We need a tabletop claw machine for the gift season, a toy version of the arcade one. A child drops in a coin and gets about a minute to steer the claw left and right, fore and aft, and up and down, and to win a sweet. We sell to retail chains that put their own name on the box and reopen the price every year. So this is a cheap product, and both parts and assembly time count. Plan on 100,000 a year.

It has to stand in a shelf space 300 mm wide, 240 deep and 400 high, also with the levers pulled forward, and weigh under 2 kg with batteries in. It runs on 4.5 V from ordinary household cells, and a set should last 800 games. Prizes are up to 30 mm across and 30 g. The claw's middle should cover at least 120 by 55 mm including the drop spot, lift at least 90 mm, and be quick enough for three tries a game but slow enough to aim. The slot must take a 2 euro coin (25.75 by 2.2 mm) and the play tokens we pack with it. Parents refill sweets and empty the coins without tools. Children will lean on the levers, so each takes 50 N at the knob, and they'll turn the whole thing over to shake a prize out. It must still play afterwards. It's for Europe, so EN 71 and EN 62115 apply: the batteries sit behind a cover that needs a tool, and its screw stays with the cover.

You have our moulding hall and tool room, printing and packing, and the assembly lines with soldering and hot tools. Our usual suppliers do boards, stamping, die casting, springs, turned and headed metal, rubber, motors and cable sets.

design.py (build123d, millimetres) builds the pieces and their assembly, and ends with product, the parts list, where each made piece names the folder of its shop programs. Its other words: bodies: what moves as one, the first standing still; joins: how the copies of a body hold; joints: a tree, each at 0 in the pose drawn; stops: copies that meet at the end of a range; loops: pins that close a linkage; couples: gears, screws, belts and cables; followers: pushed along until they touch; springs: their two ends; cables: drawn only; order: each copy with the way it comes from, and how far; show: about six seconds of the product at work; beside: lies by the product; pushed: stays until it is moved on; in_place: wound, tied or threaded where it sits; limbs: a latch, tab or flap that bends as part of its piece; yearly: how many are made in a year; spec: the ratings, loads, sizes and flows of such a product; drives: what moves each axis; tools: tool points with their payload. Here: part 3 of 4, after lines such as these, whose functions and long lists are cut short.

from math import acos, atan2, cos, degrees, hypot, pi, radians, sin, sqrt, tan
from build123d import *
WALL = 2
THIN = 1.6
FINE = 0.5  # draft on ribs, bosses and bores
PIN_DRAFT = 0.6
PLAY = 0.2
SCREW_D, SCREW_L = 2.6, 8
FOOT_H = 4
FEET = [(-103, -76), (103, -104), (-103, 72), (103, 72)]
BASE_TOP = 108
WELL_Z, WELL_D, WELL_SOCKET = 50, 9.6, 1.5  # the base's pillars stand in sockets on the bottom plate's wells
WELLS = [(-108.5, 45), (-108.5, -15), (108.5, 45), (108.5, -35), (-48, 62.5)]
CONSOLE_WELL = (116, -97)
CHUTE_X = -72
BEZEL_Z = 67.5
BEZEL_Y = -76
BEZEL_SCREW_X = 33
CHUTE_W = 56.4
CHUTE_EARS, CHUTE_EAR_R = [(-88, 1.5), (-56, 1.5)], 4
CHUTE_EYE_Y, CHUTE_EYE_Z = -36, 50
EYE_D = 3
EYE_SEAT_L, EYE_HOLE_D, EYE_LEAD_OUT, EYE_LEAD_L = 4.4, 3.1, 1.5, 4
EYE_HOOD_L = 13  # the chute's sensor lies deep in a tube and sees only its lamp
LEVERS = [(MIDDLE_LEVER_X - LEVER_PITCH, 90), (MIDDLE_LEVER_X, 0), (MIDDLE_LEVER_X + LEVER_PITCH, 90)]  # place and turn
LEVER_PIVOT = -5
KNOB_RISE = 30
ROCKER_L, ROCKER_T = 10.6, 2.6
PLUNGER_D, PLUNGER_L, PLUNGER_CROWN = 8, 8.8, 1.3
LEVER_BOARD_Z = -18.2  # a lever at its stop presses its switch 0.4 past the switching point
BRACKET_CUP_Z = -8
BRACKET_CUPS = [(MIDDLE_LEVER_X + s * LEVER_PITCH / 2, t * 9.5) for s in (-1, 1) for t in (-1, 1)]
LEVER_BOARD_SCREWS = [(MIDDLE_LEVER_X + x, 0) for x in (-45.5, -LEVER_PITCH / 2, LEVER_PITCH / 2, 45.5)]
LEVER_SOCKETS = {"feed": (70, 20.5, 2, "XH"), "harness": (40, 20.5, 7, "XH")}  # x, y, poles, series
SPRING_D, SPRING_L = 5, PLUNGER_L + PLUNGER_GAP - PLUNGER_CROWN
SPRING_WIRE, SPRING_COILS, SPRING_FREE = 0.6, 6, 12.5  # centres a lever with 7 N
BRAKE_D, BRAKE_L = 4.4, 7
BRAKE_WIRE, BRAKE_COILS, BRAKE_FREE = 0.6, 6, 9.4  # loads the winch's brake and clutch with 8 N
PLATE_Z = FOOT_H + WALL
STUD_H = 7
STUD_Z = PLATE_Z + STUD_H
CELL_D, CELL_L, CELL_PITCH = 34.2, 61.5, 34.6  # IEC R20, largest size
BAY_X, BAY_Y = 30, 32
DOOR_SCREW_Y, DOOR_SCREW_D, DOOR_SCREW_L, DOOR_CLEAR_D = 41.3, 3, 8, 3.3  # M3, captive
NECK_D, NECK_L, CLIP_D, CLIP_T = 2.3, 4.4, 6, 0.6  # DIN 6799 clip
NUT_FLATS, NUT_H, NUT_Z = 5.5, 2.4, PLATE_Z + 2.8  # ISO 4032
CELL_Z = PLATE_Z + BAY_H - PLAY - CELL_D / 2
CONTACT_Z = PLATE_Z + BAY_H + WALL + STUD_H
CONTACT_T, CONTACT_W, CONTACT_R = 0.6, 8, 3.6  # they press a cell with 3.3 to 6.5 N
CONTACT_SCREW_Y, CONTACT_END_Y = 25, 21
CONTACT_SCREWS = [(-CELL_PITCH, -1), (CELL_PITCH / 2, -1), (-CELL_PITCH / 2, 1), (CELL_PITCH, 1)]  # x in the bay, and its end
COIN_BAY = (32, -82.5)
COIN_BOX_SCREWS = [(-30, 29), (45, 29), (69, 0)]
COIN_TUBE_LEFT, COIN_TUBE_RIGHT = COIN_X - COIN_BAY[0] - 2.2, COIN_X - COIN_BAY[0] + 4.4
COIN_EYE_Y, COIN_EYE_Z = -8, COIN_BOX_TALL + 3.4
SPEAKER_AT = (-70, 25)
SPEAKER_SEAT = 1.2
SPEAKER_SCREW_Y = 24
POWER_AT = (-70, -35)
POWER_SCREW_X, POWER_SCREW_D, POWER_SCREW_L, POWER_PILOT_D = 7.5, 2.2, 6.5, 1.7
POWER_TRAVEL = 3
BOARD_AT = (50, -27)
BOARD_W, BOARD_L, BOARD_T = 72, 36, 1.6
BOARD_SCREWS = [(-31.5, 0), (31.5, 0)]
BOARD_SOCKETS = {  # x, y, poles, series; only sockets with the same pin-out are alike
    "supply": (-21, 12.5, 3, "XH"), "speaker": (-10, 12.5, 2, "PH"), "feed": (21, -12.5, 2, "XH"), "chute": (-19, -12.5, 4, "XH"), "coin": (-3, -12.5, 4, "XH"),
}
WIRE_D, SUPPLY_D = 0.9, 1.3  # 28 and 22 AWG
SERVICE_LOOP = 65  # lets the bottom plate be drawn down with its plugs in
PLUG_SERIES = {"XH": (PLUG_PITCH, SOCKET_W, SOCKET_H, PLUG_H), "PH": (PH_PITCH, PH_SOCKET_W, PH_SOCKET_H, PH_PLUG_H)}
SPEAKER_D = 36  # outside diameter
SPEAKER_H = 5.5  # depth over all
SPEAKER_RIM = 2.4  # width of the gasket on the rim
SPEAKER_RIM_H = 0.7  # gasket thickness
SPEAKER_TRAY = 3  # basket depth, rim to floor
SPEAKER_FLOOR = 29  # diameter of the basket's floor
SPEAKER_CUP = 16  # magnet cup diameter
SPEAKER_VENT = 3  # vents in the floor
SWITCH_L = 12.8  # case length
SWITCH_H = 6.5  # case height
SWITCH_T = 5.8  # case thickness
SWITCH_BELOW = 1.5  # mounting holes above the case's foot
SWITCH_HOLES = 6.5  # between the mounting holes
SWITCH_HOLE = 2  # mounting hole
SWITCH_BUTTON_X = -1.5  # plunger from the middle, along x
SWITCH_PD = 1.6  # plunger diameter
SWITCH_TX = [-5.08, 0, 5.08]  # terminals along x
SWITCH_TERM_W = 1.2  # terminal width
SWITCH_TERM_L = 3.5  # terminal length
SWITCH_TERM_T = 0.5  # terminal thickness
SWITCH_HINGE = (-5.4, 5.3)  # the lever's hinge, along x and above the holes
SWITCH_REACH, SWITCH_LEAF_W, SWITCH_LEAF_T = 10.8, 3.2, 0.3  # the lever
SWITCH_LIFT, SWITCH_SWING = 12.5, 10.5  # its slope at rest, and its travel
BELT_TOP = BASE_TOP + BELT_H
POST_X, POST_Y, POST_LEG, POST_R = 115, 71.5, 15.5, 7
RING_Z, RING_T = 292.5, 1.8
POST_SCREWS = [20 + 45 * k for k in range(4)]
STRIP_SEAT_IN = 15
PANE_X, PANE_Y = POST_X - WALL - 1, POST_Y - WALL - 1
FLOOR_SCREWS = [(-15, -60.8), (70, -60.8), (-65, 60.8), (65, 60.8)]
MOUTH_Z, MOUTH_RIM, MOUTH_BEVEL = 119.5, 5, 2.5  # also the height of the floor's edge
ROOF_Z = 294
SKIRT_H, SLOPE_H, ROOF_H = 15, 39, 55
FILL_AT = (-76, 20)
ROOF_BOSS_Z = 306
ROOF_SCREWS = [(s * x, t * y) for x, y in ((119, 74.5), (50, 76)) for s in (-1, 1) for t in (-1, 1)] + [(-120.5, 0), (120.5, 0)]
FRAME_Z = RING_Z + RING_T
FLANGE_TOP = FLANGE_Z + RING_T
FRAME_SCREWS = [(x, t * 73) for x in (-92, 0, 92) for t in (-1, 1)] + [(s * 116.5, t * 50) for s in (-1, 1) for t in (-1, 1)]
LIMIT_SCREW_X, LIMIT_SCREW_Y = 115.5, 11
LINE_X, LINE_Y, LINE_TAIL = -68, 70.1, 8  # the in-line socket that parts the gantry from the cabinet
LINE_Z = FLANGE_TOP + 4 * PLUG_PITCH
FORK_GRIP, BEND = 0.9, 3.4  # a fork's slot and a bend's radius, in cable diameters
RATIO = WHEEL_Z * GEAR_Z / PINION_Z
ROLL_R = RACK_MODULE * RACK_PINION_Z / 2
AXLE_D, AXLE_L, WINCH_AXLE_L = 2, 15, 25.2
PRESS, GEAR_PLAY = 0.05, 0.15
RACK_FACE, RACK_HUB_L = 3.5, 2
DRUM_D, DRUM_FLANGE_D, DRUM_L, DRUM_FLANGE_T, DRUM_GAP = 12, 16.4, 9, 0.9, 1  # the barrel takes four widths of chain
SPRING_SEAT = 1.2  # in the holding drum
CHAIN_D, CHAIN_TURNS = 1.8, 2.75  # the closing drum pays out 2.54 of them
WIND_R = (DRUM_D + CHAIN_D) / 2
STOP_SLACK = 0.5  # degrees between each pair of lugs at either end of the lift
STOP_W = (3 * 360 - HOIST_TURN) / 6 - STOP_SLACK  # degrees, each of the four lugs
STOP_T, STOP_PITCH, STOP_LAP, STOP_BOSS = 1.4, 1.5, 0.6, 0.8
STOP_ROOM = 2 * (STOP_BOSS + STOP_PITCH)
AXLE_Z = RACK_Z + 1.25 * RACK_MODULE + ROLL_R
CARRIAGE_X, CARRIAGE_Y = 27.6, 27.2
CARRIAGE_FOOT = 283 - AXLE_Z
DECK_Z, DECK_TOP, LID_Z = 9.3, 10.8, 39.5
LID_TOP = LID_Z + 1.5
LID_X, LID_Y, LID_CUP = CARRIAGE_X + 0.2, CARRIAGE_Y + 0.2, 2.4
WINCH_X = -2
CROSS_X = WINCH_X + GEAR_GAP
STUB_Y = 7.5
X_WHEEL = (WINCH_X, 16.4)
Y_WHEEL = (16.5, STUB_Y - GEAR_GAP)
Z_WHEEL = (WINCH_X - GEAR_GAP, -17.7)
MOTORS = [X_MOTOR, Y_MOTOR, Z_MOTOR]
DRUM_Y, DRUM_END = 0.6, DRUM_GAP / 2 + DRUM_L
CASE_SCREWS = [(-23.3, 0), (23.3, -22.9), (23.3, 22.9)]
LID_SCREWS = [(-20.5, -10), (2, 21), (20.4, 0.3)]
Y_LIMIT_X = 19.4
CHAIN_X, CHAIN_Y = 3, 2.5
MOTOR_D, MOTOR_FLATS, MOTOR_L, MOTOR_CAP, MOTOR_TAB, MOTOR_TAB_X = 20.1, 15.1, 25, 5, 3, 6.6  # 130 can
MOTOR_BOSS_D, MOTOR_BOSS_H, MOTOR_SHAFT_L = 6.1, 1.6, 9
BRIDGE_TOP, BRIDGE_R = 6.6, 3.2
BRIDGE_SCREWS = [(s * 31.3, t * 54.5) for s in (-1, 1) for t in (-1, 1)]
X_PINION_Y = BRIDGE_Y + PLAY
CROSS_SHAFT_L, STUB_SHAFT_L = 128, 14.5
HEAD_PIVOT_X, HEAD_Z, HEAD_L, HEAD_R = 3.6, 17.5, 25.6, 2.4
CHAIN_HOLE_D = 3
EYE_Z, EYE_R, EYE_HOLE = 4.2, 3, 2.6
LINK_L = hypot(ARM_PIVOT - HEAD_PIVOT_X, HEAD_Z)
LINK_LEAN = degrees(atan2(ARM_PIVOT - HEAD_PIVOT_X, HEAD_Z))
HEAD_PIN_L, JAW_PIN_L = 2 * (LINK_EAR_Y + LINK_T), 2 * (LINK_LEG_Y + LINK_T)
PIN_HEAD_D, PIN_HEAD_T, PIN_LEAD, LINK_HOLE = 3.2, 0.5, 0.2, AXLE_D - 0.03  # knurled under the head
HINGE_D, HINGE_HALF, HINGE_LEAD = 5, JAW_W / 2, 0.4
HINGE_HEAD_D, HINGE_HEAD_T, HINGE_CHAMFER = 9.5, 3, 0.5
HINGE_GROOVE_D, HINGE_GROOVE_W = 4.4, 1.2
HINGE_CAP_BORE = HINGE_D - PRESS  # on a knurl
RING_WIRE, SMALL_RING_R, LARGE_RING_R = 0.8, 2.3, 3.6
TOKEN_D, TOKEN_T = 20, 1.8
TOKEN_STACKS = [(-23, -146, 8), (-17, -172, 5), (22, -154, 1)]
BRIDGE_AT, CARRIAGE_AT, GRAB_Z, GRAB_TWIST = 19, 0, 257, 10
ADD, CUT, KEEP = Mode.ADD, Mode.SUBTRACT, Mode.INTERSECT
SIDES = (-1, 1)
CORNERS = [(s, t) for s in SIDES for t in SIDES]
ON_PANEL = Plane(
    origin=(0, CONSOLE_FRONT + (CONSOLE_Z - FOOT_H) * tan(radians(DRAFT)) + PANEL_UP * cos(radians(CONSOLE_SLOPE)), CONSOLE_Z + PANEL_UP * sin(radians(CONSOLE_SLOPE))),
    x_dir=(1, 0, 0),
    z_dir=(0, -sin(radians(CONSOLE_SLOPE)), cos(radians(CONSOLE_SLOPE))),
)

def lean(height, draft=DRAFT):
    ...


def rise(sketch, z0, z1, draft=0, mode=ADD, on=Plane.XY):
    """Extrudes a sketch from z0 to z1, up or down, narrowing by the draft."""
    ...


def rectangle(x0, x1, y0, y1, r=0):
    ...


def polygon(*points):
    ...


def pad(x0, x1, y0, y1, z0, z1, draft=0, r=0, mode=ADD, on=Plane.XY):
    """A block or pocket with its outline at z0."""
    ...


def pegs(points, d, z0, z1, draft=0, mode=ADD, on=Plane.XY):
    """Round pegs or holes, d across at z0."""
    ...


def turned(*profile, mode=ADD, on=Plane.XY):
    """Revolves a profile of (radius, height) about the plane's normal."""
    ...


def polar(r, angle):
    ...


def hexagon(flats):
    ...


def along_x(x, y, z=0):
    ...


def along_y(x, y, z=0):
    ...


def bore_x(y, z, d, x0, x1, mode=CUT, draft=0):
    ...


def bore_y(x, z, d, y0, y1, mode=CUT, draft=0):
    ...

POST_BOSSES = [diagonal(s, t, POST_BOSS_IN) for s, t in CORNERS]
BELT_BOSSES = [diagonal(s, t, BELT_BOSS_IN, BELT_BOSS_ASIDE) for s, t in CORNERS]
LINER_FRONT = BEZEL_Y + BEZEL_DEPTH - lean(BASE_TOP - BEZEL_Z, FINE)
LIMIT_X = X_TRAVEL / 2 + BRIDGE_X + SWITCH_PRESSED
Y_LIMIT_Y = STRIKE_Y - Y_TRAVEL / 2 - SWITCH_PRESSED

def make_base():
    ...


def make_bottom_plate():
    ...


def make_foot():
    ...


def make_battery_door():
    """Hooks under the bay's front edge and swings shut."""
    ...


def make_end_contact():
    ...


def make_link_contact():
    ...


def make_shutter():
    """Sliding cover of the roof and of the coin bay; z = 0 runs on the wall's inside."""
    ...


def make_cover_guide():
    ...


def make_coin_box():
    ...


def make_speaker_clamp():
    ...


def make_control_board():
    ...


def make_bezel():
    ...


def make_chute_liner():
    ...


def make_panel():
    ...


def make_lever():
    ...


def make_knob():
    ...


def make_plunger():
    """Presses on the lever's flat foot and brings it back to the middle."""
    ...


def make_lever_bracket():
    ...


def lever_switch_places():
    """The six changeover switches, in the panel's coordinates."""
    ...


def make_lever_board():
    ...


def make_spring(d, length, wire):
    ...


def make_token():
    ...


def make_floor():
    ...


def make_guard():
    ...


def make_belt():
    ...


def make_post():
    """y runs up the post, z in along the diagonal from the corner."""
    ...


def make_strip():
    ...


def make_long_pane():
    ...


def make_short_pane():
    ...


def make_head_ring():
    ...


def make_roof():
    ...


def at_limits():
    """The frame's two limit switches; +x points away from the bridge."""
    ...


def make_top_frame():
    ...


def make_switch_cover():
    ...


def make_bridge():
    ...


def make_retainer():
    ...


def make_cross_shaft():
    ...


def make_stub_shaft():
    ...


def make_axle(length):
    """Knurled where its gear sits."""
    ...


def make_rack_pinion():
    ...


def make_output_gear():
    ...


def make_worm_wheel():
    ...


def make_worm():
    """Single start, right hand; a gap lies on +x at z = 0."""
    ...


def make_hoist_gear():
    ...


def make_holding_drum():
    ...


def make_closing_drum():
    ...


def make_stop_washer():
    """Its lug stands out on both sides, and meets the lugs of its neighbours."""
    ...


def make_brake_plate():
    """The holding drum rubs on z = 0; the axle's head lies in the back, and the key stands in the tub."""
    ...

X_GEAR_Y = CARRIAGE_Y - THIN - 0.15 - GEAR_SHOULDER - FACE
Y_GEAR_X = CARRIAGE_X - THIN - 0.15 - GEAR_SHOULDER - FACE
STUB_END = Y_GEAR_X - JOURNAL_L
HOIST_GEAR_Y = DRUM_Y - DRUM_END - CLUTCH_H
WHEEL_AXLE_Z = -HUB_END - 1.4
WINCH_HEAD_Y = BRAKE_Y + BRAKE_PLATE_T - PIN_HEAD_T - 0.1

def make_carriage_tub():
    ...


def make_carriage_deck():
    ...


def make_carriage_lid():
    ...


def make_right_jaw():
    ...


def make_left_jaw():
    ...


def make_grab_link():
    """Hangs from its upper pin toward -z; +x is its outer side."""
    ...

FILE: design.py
def make_grab_head():
    with BuildSketch() as section:
        add(rectangle(-HEAD_PIVOT_X, HEAD_PIVOT_X, -1.3, 1.3))
        with Locations((-HEAD_PIVOT_X, 0), (HEAD_PIVOT_X, 0)):
            Circle(HEAD_R)
    with BuildPart() as head:
        for s in SIDES:
            rise(section.sketch, -CHAIN_Y, s * HEAD_L / 2, FINE, on=Plane.XZ)
        bore_y(0, EYE_Z, 2 * EYE_R, CHAIN_Y - THIN / 2, CHAIN_Y + THIN / 2, ADD)
        pad(-EYE_R, EYE_R, CHAIN_Y - THIN / 2, CHAIN_Y + THIN / 2, 0, EYE_Z)
        bore_y(0, EYE_Z, EYE_HOLE, 0, 2 * CHAIN_Y)
        for s in SIDES:
            for end in (-HEAD_L / 2, HEAD_L / 2):
                bore_y(s * HEAD_PIVOT_X, 0, AXLE_D + GEAR_PLAY + 2 * lean(end - CHAIN_Y, PIN_DRAFT), end, CHAIN_Y, draft=PIN_DRAFT)
        pegs([(0, -CHAIN_Y)], CHAIN_HOLE_D, -HEAD_R, HEAD_R, mode=CUT)
    return head.part


def link_pin_profile(length):
    """z = 0 lies midway along the shank."""
    r, end = AXLE_D / 2, length / 2
    return [(0, -end), (r - PIN_LEAD, -end), (r, PIN_LEAD - end), (r, end), (PIN_HEAD_D / 2, end), (PIN_HEAD_D / 2, end + PIN_HEAD_T), (0, end + PIN_HEAD_T)]


def make_link_pin(length):
    with BuildPart() as pin:
        turned(*link_pin_profile(length))
    return pin.part


def make_hinge_pin():
    """Also the weight that opens the jaws; z = 0 lies midway between them."""
    r, head, end = HINGE_D / 2, HINGE_HEAD_D / 2, HINGE_HALF + HINGE_HEAD_T
    with BuildPart() as pin:
        turned((0, -end), (r - HINGE_LEAD, -end), (r, HINGE_LEAD - end), (r, HINGE_HALF), (head, HINGE_HALF), (head, end - HINGE_CHAMFER), (head - HINGE_CHAMFER, end), (0, end))
        low, high = CHAIN_Y - HINGE_GROOVE_W / 2, CHAIN_Y + HINGE_GROOVE_W / 2
        turned((HINGE_GROOVE_D / 2, low), (head, low), (head, high), (HINGE_GROOVE_D / 2, high), mode=CUT)
    return pin.part


def make_hinge_cap():
    r, head = HINGE_CAP_BORE / 2, HINGE_HEAD_D / 2
    with BuildPart() as cap:
        turned((r, 0), (head, 0), (head, HINGE_HEAD_T - HINGE_CHAMFER), (head - HINGE_CHAMFER, HINGE_HEAD_T), (r, HINGE_HEAD_T))
    return cap.part


# Bought parts


def make_screw(length, d=SCREW_D):
    head = 0.95 * d
    with BuildPart() as screw:
        turned((0, -length), (0.1 * d, -length), (d / 2, 0.8 * d - length), (d / 2, 0), (head, 0), (head, 0.45 * d), (0.63 * d, 0.83 * d), (0, 0.83 * d))
        with PolarLocations(0, 2, angular_range=180):
            pad(-0.5 * d, 0.5 * d, -0.12 * d, 0.12 * d, 0.83 * d, 0.4 * d, mode=CUT)
    return screw.part


def make_door_screw():
    """M3 pan head; its neck runs free in the door."""
    r, neck = DOOR_SCREW_D / 2, NECK_D / 2
    with BuildPart() as screw:
        turned((0, -DOOR_SCREW_L), (neck, -DOOR_SCREW_L), (r, 0.35 - DOOR_SCREW_L), (r, -NECK_L), (neck, -NECK_L), (neck, 0), (2.8, 0), (2.8, 1.1), (1.6, 2.4), (0, 2.4))
        with PolarLocations(0, 2, angular_range=180):
            pad(-1.5, 1.5, -0.35, 0.35, 2.4, 0.8, mode=CUT)
    return screw.part


def make_door_clip():
    with BuildPart() as clip:
        pegs([(0, 0)], CLIP_D, 0, CLIP_T)
        pegs([(0, 0)], NECK_D, 0, CLIP_T, mode=CUT)
        rise(polygon((0, -0.97), (1, -0.97), (CLIP_D / 2, -1.3), (CLIP_D / 2, 1.3), (1, 0.97), (0, 0.97)), 0, CLIP_T, mode=CUT)
    return clip.part


def make_door_nut():
    with BuildPart() as nut:
        rise(hexagon(NUT_FLATS), 0, NUT_H)
        r = NUT_FLATS / 2
        turned((0, 0), (r, 0), (r + 0.6, 0.35), (r + 0.6, NUT_H - 0.35), (r, NUT_H), (0, NUT_H), mode=KEEP)
        pegs([(0, 0)], DOOR_SCREW_D, 0, NUT_H, mode=CUT)
    return nut.part


def make_ring(r):
    with BuildPart() as ring:
        Torus(r, RING_WIRE / 2)
    return ring.part


def make_motor():
    def can(less):
        with BuildSketch() as outline:
            Circle(MOTOR_D / 2 - less)
            Rectangle(MOTOR_D, MOTOR_FLATS - 2 * less, mode=KEEP)
        return outline.sketch

    with BuildPart() as motor:
        rise(can(0), 0, MOTOR_CAP - MOTOR_L)
        fillet(motor.edges().group_by(Axis.Z)[-1], 0.9)
        rise(can(0.5), MOTOR_CAP - MOTOR_L, -MOTOR_L)
        pegs([(0, 0)], MOTOR_BOSS_D, -MOTOR_L - MOTOR_TAB / 2, MOTOR_BOSS_H)
        pegs([(0, 0)], AXLE_D + 0.04, -2.6, MOTOR_BOSS_H, mode=CUT)
        for s in SIDES:
            pad(s * MOTOR_TAB_X - 0.2, s * MOTOR_TAB_X + 0.2, -1, 1, -MOTOR_L, -MOTOR_L - MOTOR_TAB)
    return motor.part


def make_motor_shaft():
    with BuildPart() as shaft:
        pegs([(0, 0)], AXLE_D, -2.5, MOTOR_SHAFT_L)
        chamfer(shaft.edges().group_by(Axis.Z)[-1], 0.2)
    return shaft.part


def make_capacitor():
    """Lies on a motor's end cap, with a leg on each terminal; in the motor's coordinates."""
    z, x = -MOTOR_L - 1, MOTOR_TAB_X + 0.45
    with BuildPart() as capacitor:
        pad(-2, 2, 4.8, 7.4, z - 0.9, z + 0.9, r=1.2)
        bore_x(5.6, z, 0.5, -x - 0.25, x + 0.25, ADD)
        for s in SIDES:
            bore_y(s * x, z, 0.5, -0.6, 5.6, ADD)
    return capacitor.part


def make_switch_case():
    top = SWITCH_H - SWITCH_BELOW
    with BuildPart() as case:
        with Locations((0, top - SWITCH_H / 2, SWITCH_T / 2)):
            Box(SWITCH_L, SWITCH_H, SWITCH_T)
        chamfer(case.edges().filter_by(Axis.Z), 0.4)
        with Locations((-SWITCH_HOLES / 2, 0, SWITCH_T / 2), (SWITCH_HOLES / 2, 0, SWITCH_T / 2)):
            Cylinder(SWITCH_HOLE / 2, SWITCH_T, mode=Mode.SUBTRACT)
        with Locations((SWITCH_BUTTON_X, top - 1.4, SWITCH_T / 2)):
            Box(SWITCH_PD + 0.9, 2.8, SWITCH_PD + 0.1, mode=Mode.SUBTRACT)  # the plunger's guide
        with Locations((*SWITCH_HINGE, SWITCH_T / 2)):
            Cylinder(0.65, SWITCH_LEAF_W + 0.2, mode=Mode.SUBTRACT)  # groove for the lever's hinge
        with BuildSketch(Plane.XY.offset(SWITCH_T - 1.2)):
            with Locations((0, top - SWITCH_H / 2)):
                Rectangle(SWITCH_L, SWITCH_H)
                Rectangle(SWITCH_L - 0.4, SWITCH_H - 0.4, mode=Mode.SUBTRACT)
        extrude(amount=0.15, mode=Mode.SUBTRACT)  # joint of case and cover
    return case.part


def make_switch_lever():
    """The hinged lever, with the plunger that follows it."""
    under = SWITCH_HINGE[1] + lean(SWITCH_BUTTON_X - SWITCH_HINGE[0], SWITCH_LIFT) - 0.1
    foot = SWITCH_H - SWITCH_BELOW - 1
    with BuildPart() as lever:
        with Locations(Location((*SWITCH_HINGE, SWITCH_T / 2), (0, 0, SWITCH_LIFT))):
            Cylinder(0.6, SWITCH_LEAF_W)
            with Locations((SWITCH_REACH / 2, 0, 0)):
                Box(SWITCH_REACH, SWITCH_LEAF_T, SWITCH_LEAF_W)
        with Locations(Location((SWITCH_BUTTON_X, (under + foot) / 2, SWITCH_T / 2), (90, 0, 0))):
            Cylinder(SWITCH_PD / 2, under - foot)
    return lever.part


def make_switch_terminals():
    with BuildPart() as tabs:
        with Locations(*[(x, -SWITCH_BELOW - SWITCH_TERM_L / 2, SWITCH_T / 2) for x in SWITCH_TX]):
            Box(SWITCH_TERM_T, SWITCH_TERM_L, SWITCH_TERM_W)
    return tabs.part


def make_power_switch():
    with BuildPart() as switch:
        pad(-9.8, 9.8, -2.8, 2.8, 0, 0.5)
        pad(-5.2, 5.2, -2.8, 2.8, 0, 5.5)
        pad(-1.5 - POWER_TRAVEL / 2, 1.5 + POWER_TRAVEL / 2, -1.6, 1.6, 0, 0.6, mode=CUT)
        pad(-3.1 - POWER_TRAVEL / 2, 3.1 + POWER_TRAVEL / 2, -2.1, 2.1, 0.6, 2.6, mode=CUT)
        pegs([(s * POWER_SCREW_X, 0) for s in SIDES], 2.4, 0, 0.5, mode=CUT)
        for k in (-1, 0, 1):
            pad(3 * k - 0.25, 3 * k + 0.25, -0.8, 0.8, 5.5, 8.5)
    return switch.part


def make_power_slider():
    with BuildPart() as slider:
        pad(-1.5, 1.5, -1.5, 1.5, -10, 1)
        pad(-3, 3, -2, 2, 0.65, 2.55)
    return slider.part


def make_speaker_basket():
    a, b, g = SPEAKER_D / 2 - SPEAKER_RIM - 0.8, SPEAKER_FLOOR / 2, -SPEAKER_RIM_H
    with BuildPart() as basket:
        with BuildSketch(Plane.XZ):  # 0.5 mm sheet, pressed to a tray with a flat rim
            with BuildLine():
                Polyline((0, -SPEAKER_TRAY), (b, -SPEAKER_TRAY), (a, g), (SPEAKER_D / 2, g), (SPEAKER_D / 2, g - 0.5), (a + 0.5, g - 0.5), (b + 0.4, -SPEAKER_TRAY - 0.5), (0, -SPEAKER_TRAY - 0.5), close=True)
            make_face()
        revolve(axis=Axis.Z)
        with PolarLocations((SPEAKER_CUP + SPEAKER_FLOOR) / 4, 6):
            Cylinder(SPEAKER_VENT / 2, 100, mode=Mode.SUBTRACT)
        with Locations((0, 0, -SPEAKER_H)):
            Cylinder(SPEAKER_CUP / 2, SPEAKER_H - SPEAKER_TRAY, align=(Align.CENTER, Align.CENTER, Align.MIN))  # the magnet in its cup
        fillet(basket.edges().group_by(Axis.Z)[0], 0.5)
    return basket.part

def make_speaker_cone():
    a, g, c = SPEAKER_D / 2 - SPEAKER_RIM, -SPEAKER_RIM_H, SPEAKER_CUP * 0.36
    roll, low = 0.07 * SPEAKER_D, -SPEAKER_TRAY + 0.6
    with BuildPart() as cone:
        with BuildSketch(Plane.XZ):  # rim, roll, cone and dome: one curve drawn twice, 0.25 mm apart
            with BuildLine():
                for up in (0, 0.25):
                    Line((a - 0.02, g + up), (a - 0.8, g + up))
                    ThreePointArc((a - 0.8, g + up), (a - 0.8 - roll / 2, g + up + 0.1 * roll), (a - 0.8 - roll, g + up))
                    Line((a - 0.8 - roll, g + up), (c, low + up))
                    ThreePointArc((c, low + up), (c / 2, low + up + 0.19 * c), (0, low + up + 0.25 * c))
                Line((a - 0.02, g), (a - 0.02, g + 0.25))
                Line((0, low + 0.25 * c), (0, low + 0.25 * c + 0.25))
            make_face()
        revolve(axis=Axis.Z)
    return cone.part


def make_speaker_gasket():
    with BuildPart() as gasket:
        Cylinder(SPEAKER_D / 2, SPEAKER_RIM_H, align=(Align.CENTER, Align.CENTER, Align.MAX))
        Cylinder(SPEAKER_D / 2 - SPEAKER_RIM, SPEAKER_RIM_H, align=(Align.CENTER, Align.CENTER, Align.MAX), mode=Mode.SUBTRACT)
    return gasket.part


def make_speaker_terminals():
    wide = (SPEAKER_FLOOR - SPEAKER_CUP) / 2 - 0.6
    with BuildPart() as terminals:
        with Locations((0, -(SPEAKER_FLOOR + SPEAKER_CUP) / 4, -SPEAKER_TRAY - 0.5)):
            Box(SPEAKER_CUP * 0.38, wide, 0.6, align=(Align.CENTER, Align.CENTER, Align.MAX))
        with Locations((-SPEAKER_CUP * 0.1, -(SPEAKER_FLOOR + SPEAKER_CUP) / 4, -SPEAKER_TRAY - 1.1), (SPEAKER_CUP * 0.1, -(SPEAKER_FLOOR + SPEAKER_CUP) / 4, -SPEAKER_TRAY - 1.1)):
            Cylinder(min(wide, SPEAKER_CUP * 0.2) * 0.4, 0.2, align=(Align.CENTER, Align.CENTER, Align.MAX))  # solder
    return terminals.part


def make_cell():
    with BuildPart() as cell:
        pegs([(0, 0)], CELL_D, 0, CELL_L - 1.5)
        fillet(cell.edges().filter_by(GeomType.CIRCLE), 1.2)
        pegs([(0, 0)], 9.5, CELL_L - 1.5, CELL_L)
    return cell.part


def make_eye():
    """A 3 mm lamp or phototransistor; its flange stands on z = 0."""
    with BuildPart() as eye:
        pegs([(0, 0)], EYE_D, 0, 5.2)
        fillet(eye.edges().group_by(Axis.Z)[-1], 1.4)
        pegs([(0, 0)], 3.8, 0, 1)
        for s in SIDES:  # leads, bent over
            pad(s * 1.27 - 0.25, s * 1.27 + 0.25, -0.25, 0.25, 0, -EYE_LEAD_OUT)
            pad(s * 1.27 - 0.25, s * 1.27 + 0.25, -0.25, EYE_LEAD_L, 0.25 - EYE_LEAD_OUT, -0.25 - EYE_LEAD_OUT)
    return eye.part


def make_socket(poles, tail=0, series="XH"):
    pitch, width, height, _ = PLUG_SERIES[series]
    x = pitch * (poles + 1) / 2
    with BuildPart() as socket:
        pad(-x, x, -width / 2, width / 2, -tail, height)
        pad(0.8 - x, x - 0.8, 0.8 - width / 2, width / 2 - 0.8, 1.8, height, mode=CUT)
        pad(-0.7, 0.7, -width / 2, 0, 3, height, mode=CUT)  # keyway
    return socket.part


def make_plug(poles, series="XH"):
    pitch, width, _, height = PLUG_SERIES[series]
    x = pitch * (poles + 1) / 2 - 0.8
    with BuildPart() as plug:
        pad(-x - 0.02, x + 0.02, 0.78 - width / 2, width / 2 - 0.78, 1.8, height)
        pad(-0.6, 0.6, -width / 2, 0, 3.2, height)
    return plug.part


# Places

OVER = Rot(180, 0, 0)
PANEL = ON_PANEL.location
BRIDGE = Pos(BRIDGE_AT, 0, AXLE_Z)
CARRIAGE = Pos(BRIDGE_AT, CARRIAGE_AT, AXLE_Z)
GRAB = Pos(BRIDGE_AT + CHAIN_X, CARRIAGE_AT + CHAIN_Y, GRAB_Z) * Rot(0, 0, GRAB_TWIST) * Pos(0, -CHAIN_Y, 0)
BAY = Pos(BAY_X, BAY_Y, 0)
BOARD = Pos(*BOARD_AT, STUD_Z)
LEVER_BOARD = PANEL * Pos(0, 0, LEVER_BOARD_Z - BOARD_T)
POWER = Pos(*POWER_AT, STUD_Z)
SPEAKER = Pos(*SPEAKER_AT, PLATE_Z + SPEAKER_SEAT) * OVER
COIN_BOX = Pos(*COIN_BAY, PLATE_Z)
FILL = Pos(*FILL_AT, ROOF_Z + ROOF_H - WALL) * OVER
POSTS = [Plane(origin=(s * POST_X, t * POST_Y, BELT_TOP), x_dir=(t, -s, 0), z_dir=(-s, -t, 0)).location for s, t in CORNERS]
LEVER_PLACES = [PANEL * Pos(x, 0, LEVER_PIVOT) * Rot(0, 0, turn) for x, turn in LEVERS]
MOTOR_PLACES = [CARRIAGE * Pos(x, y, DECK_TOP) * Rot(0, 0, turn) * OVER for x, y, turn in MOTORS]
WHEEL_PLACES = [CARRIAGE * plane.location for plane in (along_y(*X_WHEEL), along_x(*Y_WHEEL), along_y(*Z_WHEEL))]
WINCH = CARRIAGE * along_y(WINCH_X, 0).location
DRUMS = WINCH * Pos(0, 0, DRUM_Y) * Rot(0, 0, -90)
STOP_WASHERS = [DRUMS * Pos(0, 0, DRUM_END - STOP_ROOM / 2 + s * STOP_PITCH / 2) * Rot(0, 0, -k * (STOP_W + STOP_SLACK)) for k, s in enumerate(SIDES, 1)]
CROSS = BRIDGE * along_y(CROSS_X, 0).location
STUB = CARRIAGE * along_x(0, STUB_Y).location
SWITCH_PLACES = [
    *[PANEL * place for place in lever_switch_places()],
    *[place * Pos(LIMIT_X, 0, FLANGE_TOP) * Rot(0, 0, 90) for place in at_limits()],
    *[CARRIAGE * Rot(0, 0, turn) * Pos(Y_LIMIT_X, Y_LIMIT_Y, LID_Z - SWITCH_T) for turn in (0, 180)],
]
CONTACT_PLACES = [BAY * Pos(x, 0, CONTACT_Z) * Rot(0, 0, 90 - 90 * end) for x, end in CONTACT_SCREWS]
CHUTE_EYES = [Plane(origin=(CHUTE_X + s * (CHUTE_W / 2 + length + 1), CHUTE_EYE_Y, CHUTE_EYE_Z), x_dir=(0, s, 0), z_dir=(-s, 0, 0)).location for s, length in zip(SIDES, (EYE_SEAT_L, EYE_HOOD_L))]
COIN_EYES = [COIN_BOX * Pos(x + s * (EYE_SEAT_L + 1), COIN_EYE_Y, COIN_EYE_Z) * Rot(0, -90 * s, 0) for s, x in zip(SIDES, (COIN_TUBE_LEFT, COIN_TUBE_RIGHT))]
SOCKETS = {name: (BOARD * Pos(x, y, BOARD_T), poles, series) for name, (x, y, poles, series) in BOARD_SOCKETS.items()}
SOCKETS |= {"lever " + name: (LEVER_BOARD * Pos(x, y) * OVER, poles, series) for name, (x, y, poles, series) in LEVER_SOCKETS.items()}
LINE = Plane(origin=(LINE_X, LINE_Y, LINE_Z), x_dir=(0, 0, 1), z_dir=(-1, 0, 0)).location
SOCKETS["line"] = (LINE, 7, "XH")
DOOR_SCREW = BAY * Pos(0, DOOR_SCREW_Y, FOOT_H)
LINK_PLACES = [GRAB * Rot(0, 0, turn) * Pos(HEAD_PIVOT_X, 0, HEAD_Z) * Rot(0, -LINK_LEAN, 0) for turn in (0, 180)]
SMALL_RING = GRAB * Pos(0, CHAIN_Y, HEAD_Z + EYE_Z + EYE_HOLE / 2 + sqrt((SMALL_RING_R - RING_WIRE / 2) ** 2 - (THIN / 2) ** 2) - 0.1) * Rot(0, 90, 0)
LARGE_RING = GRAB * Pos(0, -CHAIN_Y, LARGE_RING_R - RING_WIRE / 2 - HINGE_GROOVE_D / 2) * Rot(90, 0, 0)
TOKENS = [Pos(x + 0.6 * (k % 2), y, k * TOKEN_T) for x, y, count in TOKEN_STACKS for k in range(count)]
TOKENS.append(TOKENS[-1] * Pos(-8, -3, TOKEN_T))


def downward(points, z, on=Location()):
    return [on * Pos(x, y, z) for x, y in points]


def upward(points, z, on=Location()):
    return [on * Pos(x, y, z) * OVER for x, y in points]


SCREWS = {
    "bottom": upward([*WELLS, CONSOLE_WELL], WELL_Z - THIN),
    "floor": upward(FLOOR_SCREWS, BASE_TOP - WALL),
    "belt": upward(BELT_BOSSES, BASE_TOP - WALL),
    "chute": upward(CHUTE_EARS, BASE_TOP - THIN),
    "bracket": upward(BRACKET_CUPS, BRACKET_CUP_Z - THIN, PANEL),
    "lever board": upward(LEVER_BOARD_SCREWS, 0, LEVER_BOARD),
    "post foot": upward(POST_BOSSES, BELT_TOP - WALL),
    "post head": downward(POST_BOSSES, FRAME_Z),
    "strip": [post * Pos(0, y, STRIP_SEAT_IN) for post in POSTS for y in POST_SCREWS],
    "frame": downward(FRAME_SCREWS, FLANGE_TOP),
    "limit": [p for place in at_limits() for p in downward([(LIMIT_SCREW_X, s * LIMIT_SCREW_Y) for s in SIDES], FLANGE_TOP + SWITCH_T + THIN, place)],
    "roof": upward(ROOF_SCREWS, ROOF_BOSS_Z - THIN),
    "bridge": downward(BRIDGE_SCREWS, BRIDGE_TOP + THIN, BRIDGE),
    "case": downward(CASE_SCREWS, THIN, CARRIAGE),
    "lid": downward(LID_SCREWS, LID_TOP - LID_CUP, CARRIAGE),
    "contact": [place * Pos(0, CONTACT_SCREW_Y, CONTACT_T) for place in CONTACT_PLACES],
    "coin box": downward(COIN_BOX_SCREWS, STUD_H + THIN, COIN_BOX),
    "speaker": downward([(0, s * SPEAKER_SCREW_Y) for s in SIDES], STUD_Z + THIN, Pos(*SPEAKER_AT)),
    "board": downward(BOARD_SCREWS, BOARD_T, BOARD),
    "bezel": [along_y(CHUTE_X + s * BEZEL_SCREW_X, LINER_FRONT + 2.4 - lean(BASE_TOP - BEZEL_Z, FINE), BEZEL_Z).location for s in SIDES],
}


def sockets(poles, series="XH"):
    return [place for place, count, kind in SOCKETS.values() if (count, kind) == (poles, series)]


def copies(part, places):
    return [place * part for place in places]


if __name__ == "__main__":
    shutter, eye = make_shutter(), make_eye()
    assembly = Compound(children=[
        Pos(0, 0, 0) * make_base(),  # Base-1
        Pos(0, 0, 0) * make_bottom_plate(),  # Bottom plate-1
        *copies(make_foot(), downward(FEET, 0)),  # Foot
        BAY * Pos(0, 0, FOOT_H) * make_battery_door(),  # Battery door-1
        DOOR_SCREW * OVER * make_door_screw(),  # Door screw-1
        DOOR_SCREW * Pos(0, 0, WALL) * make_door_clip(),  # Door clip-1
        DOOR_SCREW * Pos(0, 0, NUT_Z - FOOT_H) * make_door_nut(),  # Door nut-1
        *copies(make_end_contact(), CONTACT_PLACES[::3]),  # End contact
        *copies(make_link_contact(), CONTACT_PLACES[1:3]),  # Link contact
        *copies(make_cell(), [BAY * Pos(k * CELL_PITCH, 0, CELL_Z) * Rot(90 if k else -90, 0, 0) * Pos(0, 0, -CELL_L / 2) for k in (-1, 0, 1)]),  # Cell
        COIN_BOX * shutter,  # Coin door-1
        COIN_BOX * make_coin_box(),  # Coin box-1
        SPEAKER * make_speaker_basket(),  # Speaker-1
        SPEAKER * make_speaker_cone(),  # Speaker cone-1
        SPEAKER * make_speaker_gasket(),  # Speaker gasket-1
        SPEAKER * make_speaker_terminals(),  # Speaker terminals-1
        Pos(*SPEAKER_AT, STUD_Z) * make_speaker_clamp(),  # Speaker clamp-1
        POWER * make_power_switch(),  # Power switch-1
        POWER * Pos(-POWER_TRAVEL / 2, 0, 0) * make_power_slider(),  # Power slider-1
        BOARD * make_control_board(),  # Control board-1
        *copies(make_socket(2), sockets(2)),  # Two-pole socket
        *copies(make_plug(2), sockets(2)),  # Two-pole plug
        sockets(2, "PH")[0] * make_socket(2, series="PH"),  # Small socket-1
        sockets(2, "PH")[0] * make_plug(2, series="PH"),  # Small plug-1
        sockets(3)[0] * make_socket(3),  # Three-pole socket-1
        sockets(3)[0] * make_plug(3),  # Three-pole plug-1
        *copies(make_socket(4), sockets(4)),  # Four-pole socket
        *copies(make_plug(4), sockets(4)),  # Four-pole plug
        sockets(7)[0] * make_socket(7),  # Harness socket-1
        LINE * make_socket(7, LINE_TAIL),  # Line socket-1
        *copies(make_plug(7), sockets(7)),  # Harness plug
        *copies(eye, [CHUTE_EYES[0], COIN_EYES[0]]),  # Barrier lamp
        *copies(eye, [CHUTE_EYES[1], COIN_EYES[1]]),  # Barrier sensor
        Pos(CHUTE_X, BEZEL_Y, BEZEL_Z) * Rot(90, 0, 0) * make_bezel(),  # Bezel-1
        Pos(CHUTE_X, 0, 0) * make_chute_liner(),  # Chute liner-1
        PANEL * make_panel(),  # Panel-1
        PANEL * make_lever_bracket(),  # Lever bracket-1
        LEVER_BOARD * make_lever_board(),  # Lever board-1
        *copies(make_lever(), LEVER_PLACES),  # Lever
        *copies(make_knob(), [place * Pos(0, 0, KNOB_RISE) for place in LEVER_PLACES]),  # Knob
        *copies(make_plunger(), [place * Pos(0, 0, -ROCKER_T) for place in LEVER_PLACES]),  # Plunger
        *copies(make_spring(SPRING_D, SPRING_L, SPRING_WIRE), [place * Pos(0, 0, -ROCKER_T - PLUNGER_CROWN - SPRING_L) for place in LEVER_PLACES]),  # Spring
        *copies(make_switch_case(), SWITCH_PLACES),  # Microswitch
        *copies(make_switch_lever(), SWITCH_PLACES),  # Switch button
        *copies(make_switch_terminals(), SWITCH_PLACES),  # Switch terminals
        Pos(0, 0, 0) * make_floor(),  # Floor-1
        Pos(0, 0, MOUTH_Z) * make_guard(),  # Guard-1
        Pos(0, 0, BASE_TOP) * make_belt(),  # Belt-1
        *copies(make_post(), POSTS),  # Post
        *copies(make_strip(), POSTS),  # Strip
        *copies(make_long_pane(), [Pos(0, s * PANE_Y, BELT_TOP) * Rot(90, 0, 0) for s in SIDES]),  # Long pane
        *copies(make_short_pane(), [along_x(s * PANE_X, 0, BELT_TOP).location for s in SIDES]),  # Short pane
        Pos(0, 0, RING_Z) * make_head_ring(),  # Head ring-1
        Pos(0, 0, 0) * make_top_frame(),  # Top frame-1
        *copies(make_switch_cover(), [place * Pos(LIMIT_SCREW_X, 0, FLANGE_TOP + SWITCH_T) for place in at_limits()]),  # Switch cover
        Pos(0, 0, ROOF_Z) * make_roof(),  # Roof-1
        FILL * shutter,  # Fill cover-1
        FILL * make_cover_guide(),  # Cover guide-1
        BRIDGE * make_bridge(),  # Bridge-1
        BRIDGE * make_retainer(),  # Retainer-1
        CROSS * Pos(0, 0, -CROSS_SHAFT_L / 2) * make_cross_shaft(),  # Cross shaft-1
        STUB * Pos(0, 0, STUB_END) * make_stub_shaft(),  # Stub shaft-1
        *copies(make_rack_pinion(), [CROSS * OVER * Pos(0, 0, X_PINION_Y), CROSS * Pos(0, 0, X_PINION_Y), STUB * Pos(0, 0, CARRIAGE_X + PLAY + RACK_HUB_L)]),  # Rack pinion
        *copies(make_output_gear(), [CROSS * Pos(0, 0, CARRIAGE_AT + X_GEAR_Y), STUB * Pos(0, 0, Y_GEAR_X)]),  # Output gear
        CARRIAGE * make_carriage_tub(),  # Carriage tub-1
        CARRIAGE * make_carriage_deck(),  # Carriage deck-1
        CARRIAGE * make_carriage_lid(),  # Carriage lid-1
        *copies(make_motor(), MOTOR_PLACES),  # Motor
        *copies(make_motor_shaft(), MOTOR_PLACES),  # Motor shaft
        *copies(make_capacitor(), MOTOR_PLACES),  # Capacitor
        *copies(make_worm(), [CARRIAGE * Pos(x, y) * Rot(0, 0, turn) for x, y, turn in MOTORS]),  # Worm
        *copies(make_worm_wheel(), WHEEL_PLACES),  # Worm wheel
        *copies(make_axle(AXLE_L), [place * Pos(0, 0, WHEEL_AXLE_Z) for place in WHEEL_PLACES]),  # Wheel axle
        WINCH * Pos(0, 0, WINCH_HEAD_Y - WINCH_AXLE_L / 2) * make_link_pin(WINCH_AXLE_L),  # Winch axle-1
        WINCH * Pos(0, 0, HOIST_GEAR_Y) * make_hoist_gear(),  # Hoist gear-1
        DRUMS * OVER * Pos(0, 0, DRUM_GAP / 2) * make_closing_drum(),  # Closing drum-1
        DRUMS * Pos(0, 0, DRUM_GAP / 2 + SPRING_SEAT - BRAKE_L) * make_spring(BRAKE_D, BRAKE_L, BRAKE_WIRE),  # Brake spring-1
        DRUMS * Pos(0, 0, DRUM_GAP / 2) * make_holding_drum(),  # Holding drum-1
        *copies(make_stop_washer(), STOP_WASHERS),  # Stop washer
        DRUMS * Pos(0, 0, DRUM_END) * make_brake_plate(),  # Brake plate-1
        GRAB * Pos(0, 0, HEAD_Z) * make_grab_head(),  # Grab head-1
        *copies(make_grab_link(), LINK_PLACES),  # Grab link
        *copies(make_link_pin(HEAD_PIN_L), [place * Rot(90 * s, 0, 0) for place, s in zip(LINK_PLACES, SIDES)]),  # Head pin
        *copies(make_link_pin(JAW_PIN_L), [place * Pos(0, 0, -LINK_L) * Rot(90 * s, 0, 0) for place, s in zip(LINK_PLACES, SIDES)]),  # Jaw pin
        GRAB * make_right_jaw(),  # Right jaw-1
        GRAB * Rot(0, 0, 180) * make_left_jaw(),  # Left jaw-1
        GRAB * Rot(90, 0, 0) * make_hinge_pin(),  # Hinge pin-1
        GRAB * Pos(0, HINGE_HALF, 0) * Rot(-90, 0, 0) * make_hinge_cap(),  # Hinge cap-1
        SMALL_RING * make_ring(SMALL_RING_R),  # Holding ring-1
        LARGE_RING * make_ring(LARGE_RING_R),  # Closing ring-1
        *copies(make_screw(SCREW_L), [place for group in SCREWS.values() for place in group]),  # Screw
        *copies(make_screw(POWER_SCREW_L, POWER_SCREW_D), downward([(s * POWER_SCREW_X, 0) for s in SIDES], 0.5, POWER)),  # Switch screw
        *copies(make_token(), TOKENS),  # Token
    ])


def at(place, x=0, y=0, z=0):
    return list((place * Pos(x, y, z)).position)


def way(place, x=0, y=0, z=1):
    return list((place * Pos(x, y, z)).position - place.position)


def named(piece, *numbers):
    return [f"{piece}-{k}" for k in numbers]


def screws(group):
    first = 1 + sum(len(SCREWS[name]) for name in list(SCREWS)[: list(SCREWS).index(group)])
    return named("Screw", *range(first, first + len(SCREWS[group])))


def switch(k):
    return [f"Microswitch-{k}", f"Switch button-{k}", f"Switch terminals-{k}"]


def made(name, material, finish, **more):
    return {name: {"folder": name.lower().replace(" ", "_"), "material": material, "finish": finish, **more}}


def bought(name, sold_as, material, finish, grams, **more):
    return {name: {"bought": sold_as, "material": material, "finish": finish, "grams": grams, **more}}


def put(names, source, travel, **more):
    return {"put": [names] if isinstance(names, str) else names, "from": source, "travel": travel, **more}


def hinge(name, on, place, axis, **more):
    return {"name": name, "type": "hinge", "on": on, "moves": name, "at": at(place), "axis": axis, **more}


def slide(name, on, place, axis, travel, **more):
    return {"name": name, "type": "slide", "on": on, "moves": name, "at": place, "axis": axis, "range": travel, **more}


X, Y, UP, DOWN = [1, 0, 0], [0, 1, 0], [0, 0, 1], [0, 0, -1]
OUT, BEHIND, HINGE_WAY = way(PANEL), way(PANEL, z=-1), way(GRAB, 0, 1, 0)
RED, SILVER, GREY, WHITE = "#e8200c plastic", "#b9babc plastic", "#9a9b9e plastic", "#f0eee6 plastic"
POM, HEADED = "acetal (POM)", "cold-heading steel C10C"
MOTOR, LOUDSPEAKER = "small brushed DC motor 130, 6 V, 12500 rpm, knurled shaft", "small loudspeaker 36 x 5.5, 8 ohm, 0.5 W"
MICROSWITCH, SLIDE_SWITCH = "subminiature microswitch with hinge lever, 12.8 x 6.5 x 5.8, 3 A, 0.8 N, PCB", "panel slide switch SPDT, 3 A, ears 15 apart"
TRAINS = ("bridge", "carriage", "hoist")
LEVER_NAMES = ("carriage lever", "bridge lever", "hoist lever")
BUTTON_ON = ["frame"] * 8 + ["carriage"] * 2
BUTTON_BY = [f"Lever-{k}" for k in (1, 1, 2, 2, 3, 3)] + ["Bridge-1"] * 2 + ["Retainer-1"] * 2
ROLL, WIND = radians(ROLL_R), radians(WIND_R)  # mm a degree


# On 4.5 V a motor gives 0.7 mN m at 7000 rpm and stalls at 2.7 mN m; worm and spur stage pass on 36 % of it, and the worm locks.
# Grab and payload pull with 4 mN m. The dry brake holds 10 mN m, hoisting takes 15 mN m, and at either end the clutch slips at 30 to 36 mN m.
RATED_TORQUE, PEAK_TORQUE, SHAFT_SPEED = 0.7 * RATIO * 0.36, 2.7 * RATIO * 0.36, 7000 * 6 / RATIO

PIECES = {
    **made("Base", "ABS", SILVER), **made("Bottom plate", "ABS", SILVER, set=True), **made("Battery door", "ABS", SILVER),
    **made("Foot", "rubber", "black rubber"), **made("Coin box", "ABS", GREY), **made("Speaker clamp", "ABS", GREY),
    **made("End contact", "spring steel", "nickel", flexible=True), **made("Link contact", "spring steel", "nickel", flexible=True),
    **made("Coin door", "ABS", SILVER, folder="shutter"), **made("Fill cover", "ABS", RED, folder="shutter"), **made("Cover guide", "ABS", RED),
    **made("Control board", "FR4", "green"), **made("Lever board", "FR4", "green"),
    **made("Bezel", "ABS", RED), **made("Chute liner", "ABS", SILVER), **made("Panel", "ABS", RED), **made("Lever bracket", "ABS", GREY),
    **made("Lever", "ABS", SILVER), **made("Knob", "ABS", SILVER), **made("Plunger", POM, WHITE), **made("Spring", "stainless steel 304", "stainless"),
    **made("Floor", "ABS", SILVER), **made("Guard", "PS", "clear"), **made("Belt", "ABS", RED), **made("Post", "ABS", SILVER), **made("Strip", "ABS", SILVER),
    **made("Long pane", "PS", "clear"), **made("Short pane", "PS", "clear"), **made("Head ring", "ABS", RED), **made("Top frame", "ABS", RED),
    **made("Switch cover", "ABS", "black plastic"), **made("Roof", "ABS", RED), **made("Bridge", "ABS", GREY), **made("Retainer", "ABS", GREY),
    **made("Cross shaft", "free-cutting steel 11SMnPb30", "nickel"), **made("Stub shaft", "free-cutting steel 11SMnPb30", "nickel"),
    **made("Rack pinion", POM, WHITE), **made("Output gear", POM, WHITE), **made("Worm", "PA6", WHITE), **made("Worm wheel", POM, WHITE),
    **made("Hoist gear", POM, WHITE), **made("Closing drum", POM, WHITE), **made("Holding drum", POM, WHITE), **made("Stop washer", POM, WHITE), **made("Brake plate", "PA6", WHITE),
    **made("Brake spring", "stainless steel 304", "stainless"), **made("Wheel axle", HEADED, "nickel"), **made("Winch axle", HEADED, "nickel"),
    **made("Carriage tub", "ABS", GREY), **made("Carriage deck", "ABS", GREY), **made("Carriage lid", "ABS", GREY),
    **made("Grab head", "ABS", SILVER), **made("Grab link", "ABS", SILVER), **made("Right jaw", "ABS", SILVER), **made("Left jaw", "ABS", SILVER),
    **made("Head pin", HEADED, "nickel"), **made("Jaw pin", HEADED, "nickel"), **made("Hinge pin", HEADED, "nickel"), **made("Hinge cap", HEADED, "nickel"),
    **made("Token", "PS", GREY),
    **bought("Cell", "alkaline D cell LR20, 1.5 V", "steel", "#2a2a2c paint", 140),
    **bought("Speaker", LOUDSPEAKER, "zinc steel", "zinc steel", 8.5), **bought("Speaker cone", LOUDSPEAKER, "paper or polyester film", "black", 0.26, flexible=True),
    **bought("Speaker gasket", LOUDSPEAKER, "grey board", "grey", 0.15), **bought("Speaker terminals", LOUDSPEAKER, "epoxy board with solder pads", "green", 0.057),
    **bought("Power switch", SLIDE_SWITCH, "steel", "zinc steel", 1), **bought("Power slider", SLIDE_SWITCH, POM, "black plastic", 0.2),
    **bought("Microswitch", MICROSWITCH, "pbt", "black plastic", 0.45), **bought("Switch button", MICROSWITCH, "stainless spring steel 301", "stainless", 0.1),
    **bought("Switch terminals", MICROSWITCH, "brass", "silver-plated", 0.066),
    **bought("Motor", MOTOR, "steel", "zinc steel", 16.6), **bought("Motor shaft", MOTOR, "steel", "steel", 0.3),
    **bought("Capacitor", "ceramic capacitor 100 nF 50 V", "ceramic", "#d89a3c plastic", 0.1),
    **bought("Barrier lamp", "LED 3 mm red, 3000 mcd, 20 degrees, 2 V 20 mA", "epoxy", "red plastic", 0.1), **bought("Barrier sensor", "phototransistor 3 mm, 30 V", "epoxy", "clear", 0.1),
    **bought("Two-pole socket", "JST XH board socket, 2 poles, 3 A", "PA6", WHITE, 0.3), **bought("Two-pole plug", "JST XH plug, 2 poles, 3 A", "PA6", WHITE, 0.2),
    **bought("Small socket", "JST PH board socket, 2 poles, 2 A", "PA6", WHITE, 0.15), **bought("Small plug", "JST PH plug, 2 poles, 2 A", "PA6", WHITE, 0.1),
    **bought("Three-pole socket", "JST XH board socket, 3 poles, 3 A", "PA6", WHITE, 0.4), **bought("Three-pole plug", "JST XH plug, 3 poles, 3 A", "PA6", WHITE, 0.3),
    **bought("Four-pole socket", "JST XH board socket, 4 poles, 3 A", "PA6", WHITE, 0.5), **bought("Four-pole plug", "JST XH plug, 4 poles, 3 A", "PA6", WHITE, 0.4),
    **bought("Harness socket", "JST XH board socket, 7 poles, 3 A", "PA6", WHITE, 0.8), **bought("Harness plug", "JST XH plug, 7 poles, 3 A", "PA6", WHITE, 0.7),
    **bought("Line socket", "XH wire-to-wire socket, 7 poles, 3 A", "PA6", WHITE, 1.4),
    **bought("Door screw", "captive pan head screw M3 x 8, necked", "steel", "nickel", 0.6, threads=[{"male": True, "d": DOOR_SCREW_D, "pitch": 0.5, "from": [0, 0, -NECK_L], "to": [0, 0, -DOOR_SCREW_L]}]),
    "Door clip": {"bought": f"DIN6799 {NECK_D}"}, "Door nut": {"bought": f"ISO4032 M{DOOR_SCREW_D}"},
    **bought("Holding ring", "spring wire ring 0.8 x 5.4", "stainless spring steel 301", "stainless", 0.06), **bought("Closing ring", "spring wire ring 0.8 x 8", "stainless spring steel 301", "stainless", 0.09),
    "Screw": {"bought": f"TAPPING {SCREW_D}x{SCREW_L}"}, "Switch screw": {"bought": f"TAPPING {POWER_SCREW_D}x{POWER_SCREW_L}"},
}


def laid(body, corners, d):
    """Points and headings along straight runs with rounded corners."""
    corners = [Vector(*corner) for corner in corners]
    runs = [b - a for a, b in zip(corners, corners[1:])]
    points = [(corners[0], runs[0])]
    for corner, before, after in zip(corners[1:], runs, runs[1:]):
        back = BEND * d * tan(radians(before.get_angle(after)) / 2)
        points += [(corner - before.normalized() * back, before), (corner + after.normalized() * back, after)]
    points.append((corners[-1], runs[-1]))
    return [[body, list(point), list(run.normalized())] for point, run in points]


def wire(colour, *corners, d=WIRE_D, body="frame"):
    return {"d": d, "finish": f"{colour} plastic", "through": laid(body, corners, d)}


def into_plug(socket, pole, stub):
    """The last two corners of a lead that enters a plug."""
    place, poles, series = SOCKETS[socket]
    pitch, _, _, height = PLUG_SERIES[series]
    x = pitch * (pole - (poles + 1) / 2)
    return at(place, x, 0, height + stub), at(place, x, 0, height)


def off_terminal(place, k, stub):
    """The first two corners of a lead that leaves a microswitch."""
    tip = -SWITCH_BELOW - SWITCH_TERM_L
    return at(place, SWITCH_TX[k], tip, SWITCH_T / 2), at(place, SWITCH_TX[k], tip - stub, SWITCH_T / 2)


def chain(side, *rest):
    """Runs from its anchor round its drum and out through the carriage's floor; both chains wind toward the rear."""
    turns = [radians(90 * k) for k in range(round(-4 * CHAIN_TURNS), 1)]
    first = DRUM_Y + min(side * DRUM_END, side * DRUM_GAP / 2) + DRUM_FLANGE_T + CHAIN_D / 2
    drum = [["carriage", at(CARRIAGE, WINCH_X + WIND_R * cos(a), first + CHAIN_D * (a - turns[0]) / (2 * pi), -WIND_R * sin(a)), [-sin(a), 0, -cos(a)]] for a in turns]
    drum[0][0] = "holding drum" if side > 0 else "winch"
    return {"d": CHAIN_D, "finish": "nickel", "through": [*drum, ["carriage", at(CARRIAGE, CHAIN_X, side * CHAIN_Y, CARRIAGE_FOOT), DOWN], *rest]}

def base_wiring():
    solder, (x, y), pins = CONTACT_Z + CONTACT_T + SUPPLY_D / 2, POWER_AT, STUD_Z + 8.5
    plus, minus = (at(place, -3, CONTACT_END_Y + 1)[:2] for place in CONTACT_PLACES[::3])
    cables = [
        wire("red", (*plus, solder), (plus[0], 20, solder), (-34, 20, solder), (-34, 20, 27), (x, y, 27), (x, y, pins), d=SUPPLY_D),
        wire("red", (x - 3, y, pins), (x - 3, y, 31), (-30, -14.5, 31), *into_plug("supply", 1, 8.6), d=SUPPLY_D),
        wire("black", (*minus, solder), (minus[0], 40, solder), (92, 40, solder), (92, -14.5, 34), *into_plug("supply", 3, 11.6), d=SUPPLY_D),
    ]
    for pole, colour, s in ((1, "red", -1), (2, "black", 1)):
        top, foot = into_plug("feed", pole, SERVICE_LOOP)
        cables.append(wire(colour, foot, top, (top[0], -20, top[2]), (top[0], -20, 38), *into_plug("lever feed", pole, 12), d=SUPPLY_D))
        pad_at = SPEAKER_CUP * 0.1 * s, -(SPEAKER_FLOOR + SPEAKER_CUP) / 4
        cables.append(wire("yellow", at(SPEAKER, *pad_at, -SPEAKER_TRAY - 1.3), at(SPEAKER, *pad_at, -14 - s), (-35, -10, 22 + s), (15, -10, 27 + s), *into_plug("speaker", pole, 5 + s)))
    for socket, eyes in (("chute", CHUTE_EYES), ("coin", COIN_EYES)):
        for pole, (eye, s) in enumerate([(eye, s) for eye in eyes for s in SIDES], 1):
            tip = at(eye, 1.27 * s, EYE_LEAD_L, -EYE_LEAD_OUT)
            end = into_plug(socket, pole, (SERVICE_LOOP if socket == "chute" else 5) + 1.2 * pole)
            y, low = -42 - 1.2 * pole, 27 + 1.2 * pole
            corners = [(*tip[:2], low), (-8, y, low), (-8, y, end[0][2])] if socket == "chute" else [(tip[0], -54, tip[2])]
            cables.append(wire("orange" if pole < 3 else "green", tip, *corners, *end))
    return cables


def bundled(path, pole):
    """The path of one core: six lie round the seventh, without twist."""
    def mirrored(v, across):
        return v - across * (2 * v.dot(across) / across.dot(across)) if across.length > 1e-6 else v

    aside = Plane(path[0][1], z_dir=path[0][2]).from_local_coords((*polar(WIRE_D * (pole < 7), pole * pi / 3), 0)) - Vector(path[0][1])
    points = []
    for (_, a, last), (body, b, heading) in zip(path[:1] + path, path):
        step = Vector(b) - Vector(a)
        aside = mirrored(mirrored(aside, step), Vector(heading) - mirrored(Vector(last), step))
        points.append([body, list(Vector(b) + aside), heading])
    return points


def core(colour, before, stretch, after):
    """A wire that comes by some corners into a stretch of the harness, and leaves it by others."""
    (first, a, into), (last, b, out) = stretch[0], stretch[-1]
    head = laid(first, [*before, Vector(a) - Vector(into) * 5, a], WIRE_D)[:-1]
    tail = laid(last, [b, Vector(b) + Vector(out) * 5, *after], WIRE_D)[1:]
    return {"d": WIRE_D, "finish": f"{colour} plastic", "through": head + stretch + tail}
